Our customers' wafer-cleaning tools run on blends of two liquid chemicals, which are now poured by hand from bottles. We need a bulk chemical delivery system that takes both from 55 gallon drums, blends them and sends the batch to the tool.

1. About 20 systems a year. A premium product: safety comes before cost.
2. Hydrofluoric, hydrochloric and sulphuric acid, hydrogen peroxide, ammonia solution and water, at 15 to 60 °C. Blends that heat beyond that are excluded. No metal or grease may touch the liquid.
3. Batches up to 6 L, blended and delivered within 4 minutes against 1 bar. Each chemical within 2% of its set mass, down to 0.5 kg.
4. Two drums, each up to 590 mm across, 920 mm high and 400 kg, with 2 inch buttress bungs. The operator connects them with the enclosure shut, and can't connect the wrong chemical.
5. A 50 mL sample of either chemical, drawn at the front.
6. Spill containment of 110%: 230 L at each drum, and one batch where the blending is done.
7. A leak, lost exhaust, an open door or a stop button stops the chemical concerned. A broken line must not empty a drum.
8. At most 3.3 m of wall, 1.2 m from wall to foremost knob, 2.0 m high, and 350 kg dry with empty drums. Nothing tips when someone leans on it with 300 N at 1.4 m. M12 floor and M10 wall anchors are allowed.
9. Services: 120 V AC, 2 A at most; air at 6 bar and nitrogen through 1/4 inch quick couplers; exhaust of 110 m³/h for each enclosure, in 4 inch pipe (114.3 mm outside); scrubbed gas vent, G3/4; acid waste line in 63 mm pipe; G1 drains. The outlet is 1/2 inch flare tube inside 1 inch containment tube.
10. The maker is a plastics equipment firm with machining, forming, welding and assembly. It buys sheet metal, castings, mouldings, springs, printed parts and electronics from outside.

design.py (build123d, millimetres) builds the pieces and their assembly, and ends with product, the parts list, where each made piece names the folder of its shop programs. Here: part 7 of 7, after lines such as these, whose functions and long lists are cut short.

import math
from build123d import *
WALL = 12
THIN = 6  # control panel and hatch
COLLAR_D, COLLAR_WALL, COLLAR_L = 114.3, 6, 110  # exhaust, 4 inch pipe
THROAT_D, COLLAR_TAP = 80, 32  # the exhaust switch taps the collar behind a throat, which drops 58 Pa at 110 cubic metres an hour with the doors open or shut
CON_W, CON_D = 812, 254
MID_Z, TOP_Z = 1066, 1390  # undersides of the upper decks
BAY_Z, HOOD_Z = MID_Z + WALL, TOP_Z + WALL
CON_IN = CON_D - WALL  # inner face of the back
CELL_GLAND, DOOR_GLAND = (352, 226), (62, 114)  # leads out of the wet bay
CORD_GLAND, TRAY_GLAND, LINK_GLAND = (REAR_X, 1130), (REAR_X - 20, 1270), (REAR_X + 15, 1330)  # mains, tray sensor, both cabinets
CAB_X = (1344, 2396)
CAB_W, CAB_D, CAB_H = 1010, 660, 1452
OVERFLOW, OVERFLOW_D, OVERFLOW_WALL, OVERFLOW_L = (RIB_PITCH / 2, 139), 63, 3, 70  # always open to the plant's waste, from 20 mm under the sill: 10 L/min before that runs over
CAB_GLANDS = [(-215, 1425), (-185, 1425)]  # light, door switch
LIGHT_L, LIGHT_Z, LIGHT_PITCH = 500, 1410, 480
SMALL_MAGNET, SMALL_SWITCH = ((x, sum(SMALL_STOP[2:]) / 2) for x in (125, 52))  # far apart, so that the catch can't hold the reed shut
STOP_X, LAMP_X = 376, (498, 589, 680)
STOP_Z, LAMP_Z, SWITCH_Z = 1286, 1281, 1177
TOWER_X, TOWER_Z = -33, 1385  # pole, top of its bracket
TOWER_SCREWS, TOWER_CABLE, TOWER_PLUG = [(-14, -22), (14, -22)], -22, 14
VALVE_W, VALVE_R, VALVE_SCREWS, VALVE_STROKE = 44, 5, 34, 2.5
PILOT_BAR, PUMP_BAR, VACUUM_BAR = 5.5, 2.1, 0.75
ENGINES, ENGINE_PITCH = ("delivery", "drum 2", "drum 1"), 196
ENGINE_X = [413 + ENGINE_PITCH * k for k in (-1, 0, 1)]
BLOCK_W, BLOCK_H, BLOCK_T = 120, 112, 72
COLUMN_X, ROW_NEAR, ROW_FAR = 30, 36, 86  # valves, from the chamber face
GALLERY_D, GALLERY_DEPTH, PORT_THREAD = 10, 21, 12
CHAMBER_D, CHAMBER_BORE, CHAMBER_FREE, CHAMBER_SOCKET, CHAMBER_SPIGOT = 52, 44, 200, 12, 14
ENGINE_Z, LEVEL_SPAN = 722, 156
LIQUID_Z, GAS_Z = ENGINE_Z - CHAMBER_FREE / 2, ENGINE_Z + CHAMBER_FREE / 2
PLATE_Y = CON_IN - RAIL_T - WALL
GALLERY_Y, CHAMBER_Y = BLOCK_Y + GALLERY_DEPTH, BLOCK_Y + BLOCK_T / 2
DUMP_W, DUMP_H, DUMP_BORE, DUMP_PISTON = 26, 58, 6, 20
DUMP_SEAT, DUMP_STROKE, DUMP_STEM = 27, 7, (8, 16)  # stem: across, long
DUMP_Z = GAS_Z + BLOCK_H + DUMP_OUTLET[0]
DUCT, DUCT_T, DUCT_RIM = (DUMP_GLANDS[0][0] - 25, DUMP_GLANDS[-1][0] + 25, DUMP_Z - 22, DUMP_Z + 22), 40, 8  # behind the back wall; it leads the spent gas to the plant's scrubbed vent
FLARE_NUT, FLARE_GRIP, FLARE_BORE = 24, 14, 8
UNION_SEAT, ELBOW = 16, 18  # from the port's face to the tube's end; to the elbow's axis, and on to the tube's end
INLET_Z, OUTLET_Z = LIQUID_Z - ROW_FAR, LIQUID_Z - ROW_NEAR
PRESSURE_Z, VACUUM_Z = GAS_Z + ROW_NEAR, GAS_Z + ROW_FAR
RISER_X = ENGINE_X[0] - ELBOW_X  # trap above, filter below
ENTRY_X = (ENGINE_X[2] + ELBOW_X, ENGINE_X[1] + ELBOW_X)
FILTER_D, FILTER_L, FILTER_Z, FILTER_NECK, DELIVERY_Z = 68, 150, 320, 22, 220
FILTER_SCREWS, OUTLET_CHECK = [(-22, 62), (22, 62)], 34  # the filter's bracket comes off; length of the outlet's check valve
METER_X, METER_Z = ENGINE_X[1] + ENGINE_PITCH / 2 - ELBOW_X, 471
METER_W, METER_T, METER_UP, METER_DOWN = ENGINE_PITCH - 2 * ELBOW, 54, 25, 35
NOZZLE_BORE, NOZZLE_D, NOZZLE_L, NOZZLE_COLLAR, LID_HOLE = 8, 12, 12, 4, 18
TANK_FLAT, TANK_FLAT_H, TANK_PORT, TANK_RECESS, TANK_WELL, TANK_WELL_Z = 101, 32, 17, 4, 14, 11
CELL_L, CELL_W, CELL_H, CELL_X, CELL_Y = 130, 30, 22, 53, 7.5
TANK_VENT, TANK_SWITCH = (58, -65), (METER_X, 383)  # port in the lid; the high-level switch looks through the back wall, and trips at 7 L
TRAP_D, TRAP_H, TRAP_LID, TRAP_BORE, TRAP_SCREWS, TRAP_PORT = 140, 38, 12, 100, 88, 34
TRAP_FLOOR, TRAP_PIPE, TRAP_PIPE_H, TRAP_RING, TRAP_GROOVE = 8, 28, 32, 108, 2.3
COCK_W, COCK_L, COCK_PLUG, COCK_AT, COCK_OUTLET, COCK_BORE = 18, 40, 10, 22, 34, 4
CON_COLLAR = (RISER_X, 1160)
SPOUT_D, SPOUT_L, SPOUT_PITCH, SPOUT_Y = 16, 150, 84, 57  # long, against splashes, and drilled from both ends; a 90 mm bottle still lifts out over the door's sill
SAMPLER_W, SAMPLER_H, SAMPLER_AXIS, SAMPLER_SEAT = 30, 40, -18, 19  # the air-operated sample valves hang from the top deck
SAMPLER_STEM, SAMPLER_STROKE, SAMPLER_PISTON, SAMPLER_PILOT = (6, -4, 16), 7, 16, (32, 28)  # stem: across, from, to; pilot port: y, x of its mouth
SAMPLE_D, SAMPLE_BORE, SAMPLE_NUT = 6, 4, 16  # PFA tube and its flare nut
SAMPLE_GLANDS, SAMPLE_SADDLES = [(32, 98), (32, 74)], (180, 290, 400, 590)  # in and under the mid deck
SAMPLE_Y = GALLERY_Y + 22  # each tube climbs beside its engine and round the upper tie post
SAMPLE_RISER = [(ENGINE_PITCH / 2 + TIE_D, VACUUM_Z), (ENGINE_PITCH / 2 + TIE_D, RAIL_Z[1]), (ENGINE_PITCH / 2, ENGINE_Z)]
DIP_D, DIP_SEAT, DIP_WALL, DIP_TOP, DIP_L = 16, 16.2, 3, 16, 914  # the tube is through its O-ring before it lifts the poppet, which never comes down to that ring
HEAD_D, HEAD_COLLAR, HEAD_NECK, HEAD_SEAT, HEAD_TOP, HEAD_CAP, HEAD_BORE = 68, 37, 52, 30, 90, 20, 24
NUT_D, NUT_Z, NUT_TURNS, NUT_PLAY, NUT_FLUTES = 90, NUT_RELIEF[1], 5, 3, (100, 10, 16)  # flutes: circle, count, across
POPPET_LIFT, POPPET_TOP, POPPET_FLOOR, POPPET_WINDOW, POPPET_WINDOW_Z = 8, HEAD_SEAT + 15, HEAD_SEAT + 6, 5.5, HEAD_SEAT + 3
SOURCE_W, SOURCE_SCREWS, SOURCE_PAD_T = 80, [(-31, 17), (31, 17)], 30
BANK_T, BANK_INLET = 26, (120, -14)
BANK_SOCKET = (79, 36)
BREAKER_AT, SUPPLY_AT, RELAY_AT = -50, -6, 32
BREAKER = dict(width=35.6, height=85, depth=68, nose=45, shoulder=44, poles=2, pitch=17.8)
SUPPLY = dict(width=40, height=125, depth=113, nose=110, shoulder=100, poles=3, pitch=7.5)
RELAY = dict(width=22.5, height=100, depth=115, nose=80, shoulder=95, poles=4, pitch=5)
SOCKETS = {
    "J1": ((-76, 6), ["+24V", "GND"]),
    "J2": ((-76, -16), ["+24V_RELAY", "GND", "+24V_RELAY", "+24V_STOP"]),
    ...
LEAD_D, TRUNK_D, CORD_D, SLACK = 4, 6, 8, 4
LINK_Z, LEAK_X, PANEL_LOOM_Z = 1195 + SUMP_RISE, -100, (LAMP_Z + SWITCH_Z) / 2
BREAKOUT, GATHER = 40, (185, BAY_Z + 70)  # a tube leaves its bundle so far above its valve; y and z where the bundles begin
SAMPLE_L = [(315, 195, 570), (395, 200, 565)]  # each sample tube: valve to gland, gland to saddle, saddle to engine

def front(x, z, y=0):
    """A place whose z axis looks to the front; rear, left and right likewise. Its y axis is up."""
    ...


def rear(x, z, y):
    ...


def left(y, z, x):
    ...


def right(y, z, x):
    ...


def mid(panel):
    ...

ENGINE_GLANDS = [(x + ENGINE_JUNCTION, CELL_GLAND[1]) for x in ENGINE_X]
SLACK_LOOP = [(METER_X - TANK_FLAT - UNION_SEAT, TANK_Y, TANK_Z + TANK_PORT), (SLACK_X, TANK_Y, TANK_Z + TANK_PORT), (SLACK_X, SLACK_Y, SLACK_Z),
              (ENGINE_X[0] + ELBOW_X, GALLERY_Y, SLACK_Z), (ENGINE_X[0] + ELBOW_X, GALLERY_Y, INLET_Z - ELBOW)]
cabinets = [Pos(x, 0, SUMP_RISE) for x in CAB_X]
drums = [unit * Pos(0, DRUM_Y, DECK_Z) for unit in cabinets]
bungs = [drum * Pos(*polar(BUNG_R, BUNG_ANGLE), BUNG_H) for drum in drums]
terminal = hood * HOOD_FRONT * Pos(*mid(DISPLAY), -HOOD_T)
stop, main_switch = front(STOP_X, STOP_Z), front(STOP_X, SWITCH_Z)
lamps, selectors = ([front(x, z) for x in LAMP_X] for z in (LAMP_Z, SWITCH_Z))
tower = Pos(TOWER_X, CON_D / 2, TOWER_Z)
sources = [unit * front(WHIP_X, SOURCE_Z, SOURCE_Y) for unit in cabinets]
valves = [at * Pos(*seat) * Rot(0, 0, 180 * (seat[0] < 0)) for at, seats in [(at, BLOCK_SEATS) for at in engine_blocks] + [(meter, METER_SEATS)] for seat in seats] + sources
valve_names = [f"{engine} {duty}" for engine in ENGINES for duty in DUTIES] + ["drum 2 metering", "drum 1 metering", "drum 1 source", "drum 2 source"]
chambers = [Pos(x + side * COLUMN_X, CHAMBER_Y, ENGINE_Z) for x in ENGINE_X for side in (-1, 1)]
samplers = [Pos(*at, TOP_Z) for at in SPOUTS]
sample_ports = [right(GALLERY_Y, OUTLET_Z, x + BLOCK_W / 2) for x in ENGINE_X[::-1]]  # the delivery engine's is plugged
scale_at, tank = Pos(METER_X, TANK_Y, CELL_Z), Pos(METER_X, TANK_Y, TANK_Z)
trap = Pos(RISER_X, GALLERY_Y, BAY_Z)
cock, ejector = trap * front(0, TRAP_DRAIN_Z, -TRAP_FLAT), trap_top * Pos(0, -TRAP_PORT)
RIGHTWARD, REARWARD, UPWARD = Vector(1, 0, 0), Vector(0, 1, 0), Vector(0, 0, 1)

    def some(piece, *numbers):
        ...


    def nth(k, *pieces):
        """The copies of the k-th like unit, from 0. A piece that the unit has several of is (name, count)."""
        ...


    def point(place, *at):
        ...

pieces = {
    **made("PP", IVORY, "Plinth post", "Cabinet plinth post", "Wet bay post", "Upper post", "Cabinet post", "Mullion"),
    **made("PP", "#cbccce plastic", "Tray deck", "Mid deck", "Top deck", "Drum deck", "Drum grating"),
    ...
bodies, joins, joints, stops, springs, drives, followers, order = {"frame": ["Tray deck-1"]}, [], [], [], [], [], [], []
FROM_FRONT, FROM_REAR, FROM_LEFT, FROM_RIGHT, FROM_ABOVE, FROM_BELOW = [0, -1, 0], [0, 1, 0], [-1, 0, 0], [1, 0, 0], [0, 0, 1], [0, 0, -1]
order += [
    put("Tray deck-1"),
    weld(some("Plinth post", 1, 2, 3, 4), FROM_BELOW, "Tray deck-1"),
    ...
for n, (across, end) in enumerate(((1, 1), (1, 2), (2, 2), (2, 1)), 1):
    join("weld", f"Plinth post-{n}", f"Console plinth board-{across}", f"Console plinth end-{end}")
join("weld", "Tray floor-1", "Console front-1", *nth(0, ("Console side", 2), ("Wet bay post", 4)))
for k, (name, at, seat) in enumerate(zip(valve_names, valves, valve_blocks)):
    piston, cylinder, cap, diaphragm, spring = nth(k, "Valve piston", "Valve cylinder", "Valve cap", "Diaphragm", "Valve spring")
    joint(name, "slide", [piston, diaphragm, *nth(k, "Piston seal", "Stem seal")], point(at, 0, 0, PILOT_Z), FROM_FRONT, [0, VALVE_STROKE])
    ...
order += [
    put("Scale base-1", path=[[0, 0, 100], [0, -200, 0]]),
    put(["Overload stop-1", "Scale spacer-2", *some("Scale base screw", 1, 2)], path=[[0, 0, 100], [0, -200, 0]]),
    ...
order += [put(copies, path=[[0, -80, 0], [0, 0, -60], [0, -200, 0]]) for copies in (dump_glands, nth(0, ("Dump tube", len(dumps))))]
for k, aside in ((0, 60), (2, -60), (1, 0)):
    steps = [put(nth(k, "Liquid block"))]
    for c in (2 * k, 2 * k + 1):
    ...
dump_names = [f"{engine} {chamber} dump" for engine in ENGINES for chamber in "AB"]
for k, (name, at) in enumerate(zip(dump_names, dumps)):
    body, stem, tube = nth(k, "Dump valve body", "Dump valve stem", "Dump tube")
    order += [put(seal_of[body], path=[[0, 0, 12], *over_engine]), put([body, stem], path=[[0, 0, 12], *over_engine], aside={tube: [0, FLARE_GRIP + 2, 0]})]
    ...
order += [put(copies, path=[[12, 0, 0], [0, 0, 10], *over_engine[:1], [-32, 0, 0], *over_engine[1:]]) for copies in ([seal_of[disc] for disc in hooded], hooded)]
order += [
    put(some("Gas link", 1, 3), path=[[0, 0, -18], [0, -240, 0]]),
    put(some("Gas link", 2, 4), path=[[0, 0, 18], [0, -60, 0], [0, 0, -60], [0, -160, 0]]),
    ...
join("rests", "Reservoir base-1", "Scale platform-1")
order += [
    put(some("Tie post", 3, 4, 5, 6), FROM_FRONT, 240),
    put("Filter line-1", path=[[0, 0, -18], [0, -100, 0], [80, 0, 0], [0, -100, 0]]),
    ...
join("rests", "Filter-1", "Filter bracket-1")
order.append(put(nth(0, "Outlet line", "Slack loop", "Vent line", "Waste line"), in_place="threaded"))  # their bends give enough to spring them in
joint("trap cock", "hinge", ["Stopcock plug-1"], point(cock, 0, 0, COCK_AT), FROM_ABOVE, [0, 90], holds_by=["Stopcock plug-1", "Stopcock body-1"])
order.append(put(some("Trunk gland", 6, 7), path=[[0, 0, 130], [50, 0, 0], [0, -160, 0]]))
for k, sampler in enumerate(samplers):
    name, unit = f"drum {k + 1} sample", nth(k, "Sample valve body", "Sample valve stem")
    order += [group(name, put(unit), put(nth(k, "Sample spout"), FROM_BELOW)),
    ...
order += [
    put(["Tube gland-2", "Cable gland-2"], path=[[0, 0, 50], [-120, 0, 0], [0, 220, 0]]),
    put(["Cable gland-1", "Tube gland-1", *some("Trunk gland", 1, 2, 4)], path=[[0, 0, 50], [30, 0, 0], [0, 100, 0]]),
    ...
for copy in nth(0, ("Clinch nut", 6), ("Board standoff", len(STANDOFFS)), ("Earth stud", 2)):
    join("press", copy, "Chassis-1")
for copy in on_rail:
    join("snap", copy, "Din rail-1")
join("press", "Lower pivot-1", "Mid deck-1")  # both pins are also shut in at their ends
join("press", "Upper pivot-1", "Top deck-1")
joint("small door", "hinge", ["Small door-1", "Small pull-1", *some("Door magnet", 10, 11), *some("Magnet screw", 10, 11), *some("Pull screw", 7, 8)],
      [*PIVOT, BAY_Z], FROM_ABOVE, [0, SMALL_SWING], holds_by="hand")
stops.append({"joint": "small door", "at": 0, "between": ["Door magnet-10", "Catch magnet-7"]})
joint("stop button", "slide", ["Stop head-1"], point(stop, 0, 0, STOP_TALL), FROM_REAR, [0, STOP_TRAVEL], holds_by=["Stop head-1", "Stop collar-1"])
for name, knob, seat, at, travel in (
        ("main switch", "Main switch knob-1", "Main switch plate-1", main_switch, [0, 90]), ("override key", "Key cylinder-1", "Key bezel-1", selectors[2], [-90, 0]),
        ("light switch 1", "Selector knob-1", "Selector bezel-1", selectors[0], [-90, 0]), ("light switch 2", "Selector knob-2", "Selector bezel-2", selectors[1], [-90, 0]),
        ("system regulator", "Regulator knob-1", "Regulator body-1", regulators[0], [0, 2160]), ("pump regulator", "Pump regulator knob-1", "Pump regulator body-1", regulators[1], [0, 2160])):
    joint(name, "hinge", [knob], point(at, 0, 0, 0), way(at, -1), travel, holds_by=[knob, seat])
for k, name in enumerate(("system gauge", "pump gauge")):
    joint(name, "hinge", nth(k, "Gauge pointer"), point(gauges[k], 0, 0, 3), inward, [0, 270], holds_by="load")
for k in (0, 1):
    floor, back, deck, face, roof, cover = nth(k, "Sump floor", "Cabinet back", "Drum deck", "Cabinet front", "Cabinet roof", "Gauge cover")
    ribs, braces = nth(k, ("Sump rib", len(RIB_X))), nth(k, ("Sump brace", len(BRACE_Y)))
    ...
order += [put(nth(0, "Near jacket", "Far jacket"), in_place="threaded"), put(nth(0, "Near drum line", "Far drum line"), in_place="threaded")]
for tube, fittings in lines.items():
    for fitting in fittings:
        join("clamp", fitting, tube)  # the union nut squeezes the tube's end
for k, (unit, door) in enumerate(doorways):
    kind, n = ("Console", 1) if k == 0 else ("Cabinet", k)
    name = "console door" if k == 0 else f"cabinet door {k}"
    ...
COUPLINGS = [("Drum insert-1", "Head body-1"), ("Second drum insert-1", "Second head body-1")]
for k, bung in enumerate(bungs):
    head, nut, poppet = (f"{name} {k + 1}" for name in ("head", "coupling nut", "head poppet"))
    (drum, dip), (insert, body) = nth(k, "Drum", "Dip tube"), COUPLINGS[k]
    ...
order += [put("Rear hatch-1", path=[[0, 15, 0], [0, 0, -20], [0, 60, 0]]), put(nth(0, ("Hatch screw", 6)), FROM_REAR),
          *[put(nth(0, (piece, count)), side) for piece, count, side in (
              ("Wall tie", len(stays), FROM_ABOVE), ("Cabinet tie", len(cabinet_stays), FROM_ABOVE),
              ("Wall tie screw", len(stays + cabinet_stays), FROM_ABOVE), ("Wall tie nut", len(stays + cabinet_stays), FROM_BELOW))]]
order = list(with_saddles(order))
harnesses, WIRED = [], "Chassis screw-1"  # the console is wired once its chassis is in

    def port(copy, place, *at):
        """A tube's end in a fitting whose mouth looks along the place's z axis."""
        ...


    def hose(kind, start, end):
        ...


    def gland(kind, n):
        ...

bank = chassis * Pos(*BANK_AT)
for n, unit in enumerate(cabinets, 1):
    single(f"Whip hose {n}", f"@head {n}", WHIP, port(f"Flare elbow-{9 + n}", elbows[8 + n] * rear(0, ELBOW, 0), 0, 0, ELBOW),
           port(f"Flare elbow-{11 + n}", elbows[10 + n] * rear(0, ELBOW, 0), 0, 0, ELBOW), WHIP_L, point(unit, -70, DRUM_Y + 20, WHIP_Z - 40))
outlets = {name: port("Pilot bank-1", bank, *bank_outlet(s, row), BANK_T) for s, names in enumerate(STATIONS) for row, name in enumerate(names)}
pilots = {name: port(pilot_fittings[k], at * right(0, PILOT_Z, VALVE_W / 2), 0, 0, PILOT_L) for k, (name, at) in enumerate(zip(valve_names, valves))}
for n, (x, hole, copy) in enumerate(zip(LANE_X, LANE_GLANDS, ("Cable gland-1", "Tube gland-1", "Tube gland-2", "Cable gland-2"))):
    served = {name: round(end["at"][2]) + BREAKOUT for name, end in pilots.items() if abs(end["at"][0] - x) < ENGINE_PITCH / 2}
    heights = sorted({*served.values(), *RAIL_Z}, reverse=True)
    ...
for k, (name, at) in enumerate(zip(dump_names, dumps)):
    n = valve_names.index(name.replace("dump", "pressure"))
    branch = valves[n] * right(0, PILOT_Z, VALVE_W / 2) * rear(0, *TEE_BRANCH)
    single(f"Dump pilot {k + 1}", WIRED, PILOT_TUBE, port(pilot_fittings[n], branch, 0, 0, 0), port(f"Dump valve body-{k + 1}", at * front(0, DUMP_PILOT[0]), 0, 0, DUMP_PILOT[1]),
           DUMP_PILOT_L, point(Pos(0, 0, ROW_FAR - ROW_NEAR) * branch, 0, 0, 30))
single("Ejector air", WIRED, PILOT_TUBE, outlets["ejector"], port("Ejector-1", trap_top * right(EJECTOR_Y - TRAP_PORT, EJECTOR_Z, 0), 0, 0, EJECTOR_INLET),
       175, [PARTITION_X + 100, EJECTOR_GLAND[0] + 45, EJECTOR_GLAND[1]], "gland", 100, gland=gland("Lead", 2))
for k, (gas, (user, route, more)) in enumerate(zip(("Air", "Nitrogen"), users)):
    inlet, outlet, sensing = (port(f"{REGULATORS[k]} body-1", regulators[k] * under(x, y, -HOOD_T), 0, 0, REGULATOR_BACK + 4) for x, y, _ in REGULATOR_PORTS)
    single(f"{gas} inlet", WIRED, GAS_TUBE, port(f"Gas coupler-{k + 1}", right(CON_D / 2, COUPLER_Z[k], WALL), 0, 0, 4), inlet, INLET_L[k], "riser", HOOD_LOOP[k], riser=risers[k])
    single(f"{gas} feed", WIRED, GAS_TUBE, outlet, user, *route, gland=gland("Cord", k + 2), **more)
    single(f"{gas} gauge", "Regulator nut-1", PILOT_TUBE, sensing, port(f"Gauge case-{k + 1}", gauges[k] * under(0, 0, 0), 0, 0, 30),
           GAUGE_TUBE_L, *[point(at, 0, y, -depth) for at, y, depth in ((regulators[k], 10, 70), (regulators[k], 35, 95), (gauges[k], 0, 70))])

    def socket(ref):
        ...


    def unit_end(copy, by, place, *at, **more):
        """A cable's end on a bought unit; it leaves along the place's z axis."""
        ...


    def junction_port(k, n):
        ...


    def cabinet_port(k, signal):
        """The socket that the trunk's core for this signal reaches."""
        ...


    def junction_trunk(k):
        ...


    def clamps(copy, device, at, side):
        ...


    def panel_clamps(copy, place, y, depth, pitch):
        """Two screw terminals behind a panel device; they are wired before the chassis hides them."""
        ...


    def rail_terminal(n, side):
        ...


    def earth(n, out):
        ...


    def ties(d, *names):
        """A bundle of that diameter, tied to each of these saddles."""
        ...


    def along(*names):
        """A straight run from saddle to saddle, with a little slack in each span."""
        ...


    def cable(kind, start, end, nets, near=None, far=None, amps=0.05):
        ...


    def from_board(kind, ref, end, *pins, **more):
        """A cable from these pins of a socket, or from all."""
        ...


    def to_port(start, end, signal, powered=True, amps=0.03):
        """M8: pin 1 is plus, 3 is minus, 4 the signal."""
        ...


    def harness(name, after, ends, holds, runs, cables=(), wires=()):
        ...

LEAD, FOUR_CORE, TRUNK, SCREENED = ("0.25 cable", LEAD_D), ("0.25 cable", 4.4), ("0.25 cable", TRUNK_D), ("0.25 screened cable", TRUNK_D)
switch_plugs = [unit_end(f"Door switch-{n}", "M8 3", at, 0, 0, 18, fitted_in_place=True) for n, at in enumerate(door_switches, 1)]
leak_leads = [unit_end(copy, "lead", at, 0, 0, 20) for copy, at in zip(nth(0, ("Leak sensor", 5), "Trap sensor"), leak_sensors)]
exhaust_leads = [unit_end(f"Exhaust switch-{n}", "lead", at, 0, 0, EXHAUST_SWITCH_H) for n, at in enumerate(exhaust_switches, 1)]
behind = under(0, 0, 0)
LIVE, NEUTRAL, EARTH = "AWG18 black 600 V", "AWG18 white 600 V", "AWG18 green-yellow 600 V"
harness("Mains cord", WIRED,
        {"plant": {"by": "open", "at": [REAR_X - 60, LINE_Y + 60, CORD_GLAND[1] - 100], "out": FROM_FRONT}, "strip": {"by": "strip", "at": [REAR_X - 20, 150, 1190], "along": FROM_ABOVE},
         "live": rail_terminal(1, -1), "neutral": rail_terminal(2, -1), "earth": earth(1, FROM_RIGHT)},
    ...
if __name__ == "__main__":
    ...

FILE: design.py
    harness("Mains", WIRED,
            {"live": rail_terminal(1, 1), "neutral": rail_terminal(2, 1), "breaker": clamps("Breaker-1", BREAKER, BREAKER_AT, 1),
             **{name: panel_clamps("Main switch case-1", main_switch, y, THIN + 38, 12) for name, y in (("in", 12), ("out", -12))}},
            ties(6, "mains top", "mains 1", "mains 2"),
            [["live", 95, "mains top"], ["neutral", 90, "mains top"], ["breaker", 75, "mains top"],
             {"via": ["mains top", 355, [635, 66, 1340], [635, 66, 1130], "mains 1", 135, "mains 2"], "cover": "sleeve"}, ["mains 2", 145, "in"], ["mains 2", 120, "out"]],
            wires=[["L", "live.1", "in.1", LIVE, 2], ["N", "neutral.1", "in.2", NEUTRAL, 2], ["L_ON", "out.1", "breaker.1", LIVE, 2], ["N_ON", "out.2", "breaker.2", NEUTRAL, 2]])
    harness("Supply input", WIRED,
            {"breaker": clamps("Breaker-1", BREAKER, BREAKER_AT, -1), "supply": clamps("Power supply-1", SUPPLY, SUPPLY_AT, -1), "earth": earth(2, FROM_LEFT)}, {},
            [["breaker", 90, "supply"], ["supply", 90, "earth"]],
            wires=[["L_FUSED", "breaker.1", "supply.1", LIVE, 2], ["N_FUSED", "breaker.2", "supply.2", NEUTRAL, 2], ["PE", "earth.1", "supply.3", EARTH]])
    supply_output = clamps("Power supply-1", SUPPLY, SUPPLY_AT, 1) | {"pitch": 2 * SUPPLY["pitch"]}
    for name, end, side, lengths in (("Supply output", supply_output, 1, (110, 115)), ("Board supply", socket("J1"), -1, (105, 100))):
        harness(name, WIRED, {"unit": end, "plus": rail_terminal(3, side), "minus": rail_terminal(4, side)}, {}, [["unit", lengths[0], "plus"], ["unit", lengths[1], "minus"]],
                wires=[["+24V", "unit.1", "plus.1", "AWG18 red", 2], ["GND", "unit.2", "minus.1", "AWG18 blue", 2]])
    harness("Safety relay", WIRED, {"J2": socket("J2"), "relay": clamps("Safety relay-1", RELAY, RELAY_AT, -1)}, {}, [["J2", 130, "relay"]],  # A1, A2, 13, 14
            wires=[[net, f"J2.{n}", f"relay.{n}", f"AWG20 {colour}", 0.7] for n, (net, colour) in enumerate(zip(SOCKETS["J2"][1], ("red", "blue", "red", "orange")), 1)])
    harness("Stop button", WIRED, {"button": unit_end("Stop collar-1", "lead", stop * behind, 0, 0, -14), "relay": clamps("Safety relay-1", RELAY, RELAY_AT, 1)}, ties(FOUR_CORE[1], "stop"),
            [["button", 210, [STOP_X, 30, STOP_Z], "stop", 140, "relay"]], [cable(FOUR_CORE, "button", "relay", ["S11", "S12", "S21", "S22"])])
    harness("Solenoids", WIRED,
            {"J3": socket("J3") | {"exit": FROM_BELOW}, "bank": unit_end("Pilot bank-1", "IDC 34", bank, *BANK_SOCKET, BANK_T, row=FROM_LEFT, exit=FROM_ABOVE)}, {},
            [["J3", 65, "bank"]], [{"kind": "ribbon 34-way", "from": "J3", "to": "bank", "amps": 0.22}])

    devices = {**{f"lamp {n}": panel_clamps(f"Lamp body-{n}", at, 0, 42, 10) for n, at in enumerate(lamps, 1)},
               **{f"switch {n}": panel_clamps(f"Contact block-{n}", at, 12, THIN + 30, 10) for n, at in enumerate(selectors, 1)}}
    harness("Panel", WIRED, {"J9": socket("J9"), **devices}, ties(6.5, "panel 1", "panel 2", "panel 3"),
            [{"via": ["J9", 305, [354, 140, 1345], [360, 100, 1368], [400, 40, 1330], [415, 30, 1260], *along("panel 1", "panel 2", "panel 3")], "cover": "ties"},
             *[[f"panel {name[-1]}", 90, name] for name in devices]],
            wires=[[net, f"J9.{k + 1}", f"{list(devices)[k // 2]}.{k % 2 + 1}", f"AWG22 {('red', 'white')[k % 2]}", 0.02] for k, net in enumerate(SOCKETS["J9"][1])])
    harness("Terminal", WIRED, {"J10": socket("J10"), "terminal": unit_end("Terminal case-1", "M12 4", terminal * behind, 0, 0, 26)}, {"gland": gland("Trunk", 5)},
            [["J10", 115, "gland", 340, "terminal"]], [from_board(SCREENED, "J10", "terminal", far=(1, 3, 2, 4), amps=0.2)])
    harness("Gas bay", WIRED,
            {"J8": socket("J8"), "tower": unit_end("Tower bracket-1", "M8 4", tower * right(0, TOWER_CABLE, -TOWER_X), 0, 0, 0, fitted_in_place=True),
             "trap": leak_leads[5], "door": switch_plugs[0], "small door": switch_plugs[3]},
            {"gland": gland("Cable", 3), "deck": gland("Lead", 1), **ties(10, "gas bay")},
            [["J8", 100, "gland", 110, "gas bay", 145, "tower"], ["gas bay", 275, "trap"], ["gas bay", 345, [90, 130, 1300], "deck", 235, "door"],
             ["gas bay", 345, [80, 115, 1300], [SMALL_SWITCH[0], 100, 1150], "small door"]],
            [from_board(FOUR_CORE, "J8", "tower", 1, 2, 3, 4), from_board(LEAD, "J8", "trap", 5, 6, 7),
             from_board(LEAD, "J8", "door", 8, 9, far=(1, 4)), from_board(LEAD, "J8", "small door", 10, 11, far=(1, 4))])

    # Wet bay: each engine comes out with its level sensors and junction box
    for k, (x, _) in enumerate(ENGINE_GLANDS):
        ref, saddle = f"J{k + 4}", f"engine {k + 1}"
        for n, (chamber, end, length) in enumerate(((1, 0, 110), (0, 0, 170), (0, 1, 170), (1, 1, 110))):
            sensor = chambers[2 * k + chamber] * front(0, (end - 0.5) * LEVEL_SPAN, -CHAMBER_D / 2 - 10)
            harness(f"Level {k + 1}{'abcd'[n]}", WIRED, {"sensor": unit_end(f"Level sensor-{4 * k + 2 * chamber + end + 1}", "lead", sensor, 0, 0, 0), "port": junction_port(k, n)}, {},
                    [["sensor", length, "port"]], [to_port("sensor", "port", SOCKETS[ref][1][n + 2])])
        harness(f"Engine {k + 1}", WIRED, {ref: socket(ref), "box": junction_trunk(k)}, {"gland": gland("Trunk", k + 1), **ties(TRUNK_D, saddle)},
                [["box", 210, saddle, 100, "gland", (205, 210, 415)[k], *[[x - 20, 226, 1195], [480, 205, 1205]] * (k == 2), ref]], [from_board(TRUNK, ref, "box")])
    harness("Load cell", WIRED, {"J7": socket("J7"), "cell": unit_end("Load cell-1", "lead", scale_at * left(0, CELL_H / 2, -CELL_L / 2), 0, 0, 0)},
            {"gland": gland("Trunk", 4), **ties(TRUNK_D, "cell 1", "cell 2", "cell 3")},
            [["cell", 190, *along("cell 1", "cell 2"), 575, *[[CELL_GLAND[0] - 12, PLATE_Y - 14, z] for z in (LIQUID_Z, GAS_Z)], "cell 3", 100, "gland", 205, "J7"]],
            [from_board(SCREENED, "J7", "cell", 1, 2, 3, 4, amps=0.015)])  # the screen ends on pin 5

    # Sample tubes: down the gas bay's left wall, along under the mid deck, and down beside each drum's engine
    carried = [f"sample {n + 1}" for n in range(len(SAMPLE_SADDLES))]
    ends, holds, runs = {}, ties(2 * SAMPLE_D - 1, *carried[:-1]) | ties(SAMPLE_D, carried[-1]), [along(*carried)]
    for n, (sampler, elbow, x, lengths) in enumerate(zip(samplers, sample_ports, ENGINE_X[::-1], SAMPLE_L), 1):
        ends |= {f"valve {n}": port(f"Sample valve body-{n}", sampler * left(0, SAMPLER_AXIS, 0), 0, 0, SAMPLER_SEAT),
                 f"engine {n}": port(f"Sample elbow-{n}", elbow * rear(0, ELBOW, 0), 0, 0, ELBOW)}
        holds[f"gland {n}"] = gland("Trunk", n + 5)
        round_first_valve = [point(samplers[0], 0, -SAMPLER_W, SAMPLER_AXIS)] * (n - 1)
        runs += [[f"valve {n}", lengths[0], *round_first_valve, [SAMPLE_GLANDS[n - 1][0], SPOUT_Y - 20 * (n - 1), TOP_Z - 90], f"gland {n}", lengths[1], carried[0]],
                 [carried[-n], lengths[2], *[[x + beside, SAMPLE_Y, z] for beside, z in SAMPLE_RISER], f"engine {n}"]]
    harness("Sample tubes", WIRED, ends, holds, runs, [hose((f"PFA hose {SAMPLE_D}x{SAMPLE_BORE}", SAMPLE_D), f"engine {n}", f"valve {n}") for n in (1, 2)])
    PFA_PILOT = ("PFA hose 4x2.5", 4)
    harness("Sample pilots", WIRED,
            {**{f"solenoid {n}": outlets[f"drum {n} sample"] for n in (1, 2)},
             **{f"valve {n}": port(f"Sample valve body-{n}", at * right(SAMPLER_PILOT[0], SAMPLER_AXIS, 0), 0, 0, SAMPLER_PILOT[1]) for n, at in enumerate(samplers, 1)}},
            {"gland": gland("Pair", 1), **ties(7, "partition")},
            [["solenoid 1", 160, "gland", 120, "partition", 175, "valve 1"], ["solenoid 2", 165, "gland"], ["partition", 120, "valve 2"]],
            [hose(PFA_PILOT, f"solenoid {n}", f"valve {n}") for n in (1, 2)])

    # Behind the machine: the console's sensors, and a trunk and a pilot tube to each cabinet
    trays, links = [f"tray {n}" for n in (1, 2, 3)], [f"link {n}" for n in (1, 2, 3, 4, 5)]
    forks = {name: {"at": list(Vector(ties(8, saddle)[saddle]["at"]) + UPWARD * rise), "along": list(-UPWARD)}
             for name, saddle, rise in (("upper fork", trays[0], -BREAKOUT), ("lower fork", trays[1], -BREAKOUT))}
    harness("Console sensors", WIRED,
            {"J11": socket("J11"), "sensor": leak_leads[4], "level": unit_end("High level sensor-1", "lead", rear(*TANK_SWITCH, CON_D), 0, 0, 40), "exhaust": exhaust_leads[0]},
            {"gland": gland("Sensor", 1), **ties(8, *trays[:2]), **ties(LEAD_D, trays[2], "tank", "exhaust 1", "exhaust 2"), **forks},
            [["J11", 530, [450, 225, 1345], [660, 225, 1345], [TRAY_GLAND[0], 200, TRAY_GLAND[1]], "gland", 280,
              trays[0], BREAKOUT, "upper fork", 374, trays[1], BREAKOUT, "lower fork", 364, trays[2], 180, "sensor"],
             ["upper fork", 180, *along("exhaust 1", "exhaust 2"), 380, [CON_COLLAR[0] + 80, CON_D + COLLAR_TAP, CON_COLLAR[1] + 90], "exhaust"], ["lower fork", 315, "tank", 180, "level"]],
            [from_board(LEAD, "J11", "sensor", 1, 2, 3), from_board(LEAD, "J11", "level", 4, 5, 6), from_board(LEAD, "J11", "exhaust", 7, 8)])
    harness("Cabinets", "@cabinet 2",
            {"J12": socket("J12"), "J13": socket("J13"), "box 1": junction_trunk(3), "box 2": junction_trunk(4),
             **{f"solenoid {n}": outlets[f"drum {n} source"] for n in (1, 2)}, **{f"valve {n}": pilots[f"drum {n} source"] for n in (1, 2)}},
            {"gland": gland("Link", 1), "wall 1": gland("Lead", 5), "wall 2": gland("Lead", 8), "bank": {"at": [640, 160, BAY_Z + 40], "along": FROM_RIGHT},
             **ties(10, "rear 1", "rear 2"), **ties(12, "link side", *links[:2]), **ties(9, *links[2:])},
            [["J12", 150, "rear 1"],
             ["J13", 140, *along("rear 1", "rear 2"), 140, "gland"],
             {"via": ["gland", 375, "link side", 240, [CAB_X[0] - CAB_W / 2 - 15, CAB_D + 15, LINK_Z], *along(*links[:2])], "cover": "ties"}, [links[1], 120, "box 1"],
             [*along(*links[1:]), 120, "box 2"],
             ["solenoid 1", 80, "bank", 345, [LINK_GLAND[0] + 20, 170, 1230], "gland"], ["solenoid 2", 85, "bank"],
             *[[saddle, 105, f"wall {n}", 270, f"valve {n}"] for n, saddle in enumerate((links[1], links[4]), 1)]],
            [item for n in (1, 2) for item in (from_board(TRUNK, f"J{11 + n}", f"box {n}", *range(1, 8), amps=0.35), hose(PFA_PILOT, f"solenoid {n}", f"valve {n}"))])
    for k, unit in enumerate(cabinets):
        n, after = k + 1, f"@cabinet {k + 1}"
        light, door, leak = ([f"{name} {n}{letter}" for letter in letters] for name, letters in (("light", "ab"), ("door", "abc"), ("leak", "abcde")))
        harness(f"Light {n}", after, {"light": unit_end(f"Cabinet light-{n}", "lead", unit * rear(CAB_GLANDS[0][0], LIGHT_Z, 2 * WALL), 0, 0, 16), "port": cabinet_port(k, "LIGHT")},
                {"gland": gland("Lead", 3 * n), **ties(LEAD_D, *light)}, [["light", 130, *along(*light), 270, "gland", 120, "port"]], [to_port("light", "port", f"LIGHT{n}", False, 0.3)])
        harness(f"Door switch {n}", f"Door switch-{n + 1}", {"switch": switch_plugs[n], "port": cabinet_port(k, "DOOR")}, {"gland": gland("Lead", 3 * n + 1), **ties(LEAD_D, *door)},
                [["switch", 180, door[0], 420, *along(*door[1:]), 205, "gland", 140, "port"]], [to_port("switch", "port", f"DOOR{n}", False)])
        harness(f"Leak sensors {n}", after, {"low": leak_leads[2 * k], "high": leak_leads[2 * k + 1], "low port": cabinet_port(k, "LEAK"), "high port": cabinet_port(k, "FLOOD")},
                ties(7, *leak), [["low", 305, leak[0]], ["high", 270, *along(*leak), 295, "low port"], [leak[-1], 275, "high port"]],
                [to_port("low", "low port", f"LEAK{n}"), to_port("high", "high port", f"FLOOD{n}")])
        harness(f"Exhaust switch {n}", after, {"switch": exhaust_leads[n], "port": cabinet_port(k, "EXHAUST")}, {}, [["switch", 290, "port"]], [to_port("switch", "port", f"EXHAUST{n}", False)])

    def flow(medium, bar, inlet, outlet, clear, *through):
        """clear is the narrowest gap on the way, not a round bore; VACUUM_BAR is suction, not pressure"""
        return {"of": medium, "bar": bar, "in": list(inlet), "out": list(outlet), "bore": clear,
                "open": dict.fromkeys(through, VALVE_STROKE), "shut": dict.fromkeys(through, 0)}

    def charged(chamber, passage):
        """The same flow, with that chamber's dump valve shut."""
        return passage | {state: passage[state] | {f"{chamber} dump": DUMP_STROKE} for state in ("open", "shut")}

    flows = [
        *[charged(f"drum {n} A", flow("acid", PUMP_BAR, (x, CON_IN, INLET_Z), (METER_X + side * COLUMN_X, CHAMBER_Y, METER_Z - METER_DOWN - NOZZLE_COLLAR), VALVE_STROKE,
                                      f"drum {n} A inlet", f"drum {n} A outlet", f"drum {n} metering")) for n, x, side in zip((1, 2), ENTRY_X, (1, -1))],
        charged("delivery A", flow("acid", PUMP_BAR, SLACK_LOOP[0], (RISER_X, CON_D, DELIVERY_Z), VALVE_STROKE, "delivery A inlet", "delivery A outlet")),
        charged("drum 1 A", flow("nitrogen", PUMP_BAR, (RISER_X, GALLERY_Y, PRESSURE_Z), point(chambers[4], 0, 0, 0), VALVE_STROKE, "drum 1 A pressure")),
        flow("nitrogen", VACUUM_BAR, point(chambers[0], 0, 0, 0), point(trap, 0, -TRAP_PORT, TRAP_PIPE_H), VALVE_STROKE, "delivery A vacuum"),
        flow("nitrogen", PUMP_BAR, point(chambers[2], 0, 0, 0), (mid(DUCT)[0], CON_D + DUCT_T - WALL, DUMP_Z), DUMP_BORE - 1)
        | {"open": {dump_names[2]: 0}, "shut": {dump_names[2]: DUMP_STROKE}},
        *[flow("acid", VACUUM_BAR, point(bung, 0, 0, DIP_TOP - DIP_L + DIP_D), point(bung, 0, FLARE_GRIP, HEAD_TOP + HEAD_CAP + ELBOW), POPPET_WINDOW)
          | {"open": {f"coupling nut {n}": 0}, "shut": {f"coupling nut {n}": 360 * NUT_TURNS}} for n, bung in enumerate(bungs, 1)],
        *[flow("acid", VACUUM_BAR, point(at, SOURCE_W / 2, 0, -GALLERY_DEPTH), point(at, 0, -METER_DOWN, -BLOCK_T / 2), VALVE_STROKE, f"drum {n} source") for n, at in enumerate(sources, 1)],
        flow("acid", VACUUM_BAR, point(cock, 0, 0, 0), point(cock, 0, 2 - COCK_W / 2, COCK_OUTLET), COCK_BORE - 1) | {"open": {"trap cock": 90}, "shut": {"trap cock": 0}},
        *[flow("acid", PUMP_BAR, point(at, -SAMPLER_W / 2, 0, SAMPLER_AXIS), point(at, 0, 0, SAMPLE_BORE - SAMPLER_H - SPOUT_L), SAMPLE_BORE - 1)
          | {"open": {f"drum {n} sample": SAMPLER_STROKE}, "shut": {f"drum {n} sample": 0}} for n, at in enumerate(samplers, 1)],
    ]

    def stroke(engine=None, filling="A"):
        """One chamber of the engine fills while the other empties; the other diaphragm valves are shut, and the other dump valves open."""
        emptying = "B" if filling == "A" else "A"
        opened = [f"{engine} {duty}" for duty in (f"{filling} inlet", f"{filling} vacuum", f"{emptying} outlet", f"{emptying} pressure", "metering", "source")]
        dumping = {name: DUMP_STROKE * (name == f"{engine} {emptying} dump") for name in dump_names}
        return {"move": {name: VALVE_STROKE * (name in opened) for name in valve_names} | dumping, "seconds": 0.3}

    product = {
        "name": "Bulk chemical delivery system",
        "yearly": 20,
        "pieces": pieces,
        "bodies": bodies,
        "joins": joins,
        "joints": joints,
        "stops": stops,
        "springs": springs,
        "followers": followers,
        "drives": drives,
        "harnesses": harnesses,
        "tools": [{"on": "Scale platform-1", "at": point(tank, 0, 0, TANK_RECESS), "payload_kg": 14}]
                 + [{"on": f"Drum grating-{n}", "at": point(drum, 0, 0, 0), "payload_kg": 400} for n, drum in enumerate(drums, 1)],
        "carries": [{"on": [deck], "newtons": 3900} for deck in some("Drum grating", 1, 2)],
        "stands": False,
        # The lugs are bolted to the floor, and the sumps' floors, the plinth and its ribs stand on it; the six ties are bolted to the wall as well
        "mounted": nth(0, ("Anchor lug", 6), ("Sump floor", 2), ("Console plinth board", 2), ("Console plinth end", 2), ("Tray rib", 4)),
        "order": order,
        "show": [
            {"move": {"cabinet door 1": 100, "cabinet door 2": 100, "console door": 60, "small door": 80}, "seconds": 1.1},
            *[{"move": {"coupling nut 1": angle, "coupling nut 2": angle}, "seconds": 0.4} for angle in (360 * NUT_TURNS, 0)],
            {"move": {"cabinet door 1": 0, "cabinet door 2": 0, "console door": 110}, "seconds": 0.9},
            {"move": {"main switch": 90, "light switch 1": -90, "light switch 2": -90, "system regulator": 720, "pump regulator": 360,
                      "system gauge": 212, "pump gauge": 81, "exhaust gauge 1": 24, "exhaust gauge 2": 24}, "seconds": 0.4},
            {"light": True, "seconds": 0.2},
            *[stroke(engine, filling) for engine in ENGINES[::-1] for filling in "AB"],
            stroke(),
            {"move": {"console door": 0, "small door": 0}, "seconds": 0.8},
            *[{"move": {"drum 1 sample": lift, "drum 2 sample": lift}, "seconds": 0.2} for lift in (SAMPLER_STROKE, 0)],
        ],
        "spec": {
            "grams": 320000,
            "volts": 120, "watts": 60, "bar": PUMP_BAR, "range_c": [15, 60],
            "size": [2965, None, 1940],
            "meets": ["HF", "HCl", "H2SO4", "H2O2", "NH4OH", "water"],
            "wetted": [*nth(0, ("Liquid block", 3), ("Gas block", 3), ("Chamber", 6), ("Chamber seal", 12), ("Diaphragm", len(valves)),
                            "Metering block", ("Nozzle", 2), "Reservoir base", "Reservoir shell", "Reservoir lid", "Filter", "Slack loop", "Filter line", "Outlet line",
                            ("Metering line", 2), "Near drum line", "Far drum line", ("Dip tube", 2), ("Source block", 2), ("Head cap", 2), ("Cap seal", 2),
                            ("Head poppet", 2), ("Head spring", 2), ("Poppet seal", 2), ("Nipple seal", 2),
                            ("Sample elbow", 2), ("Sample valve body", 2), ("Sample valve stem", 2), ("Sample spout", 2), ("Cabinet bulkhead", 2), "Outlet bulkhead"),
                       *some("Flare elbow", *range(1, 7), *range(8, 16)), "Flare union-2", "Gallery plug-3", *COUPLINGS[0], *COUPLINGS[1]],
            "mates": [["Outlet bulkhead-1", "flare 1/2", [RISER_X, CON_D + OUTLET_CHECK + UNION_SEAT + FLARE_GRIP, DELIVERY_Z], FROM_REAR],
                      *[[copy, "G1"] for copy in nth(0, ("Drain socket", 3))],
                      ["Vent duct-1", "G3/4"],
                      *[[copy, f"tube {OVERFLOW_D}"] for copy in nth(0, ("Overflow stub", 2))],
                      *[[copy, f"tube {COLLAR_D}"] for copy in nth(0, ("Exhaust collar", 3))],
                      *[[copy, "air coupler socket 1/4"] for copy in nth(0, ("Gas coupler", 2))],
                      *[[copy, "drum bung 2 inch buttress"] for copy, _ in COUPLINGS]],
            "flows": flows,
            "loads": [{"in": "Chamber-1", "bar": PUMP_BAR}, {"in": "Valve cylinder-1", "bar": PILOT_BAR}],
        },
    }
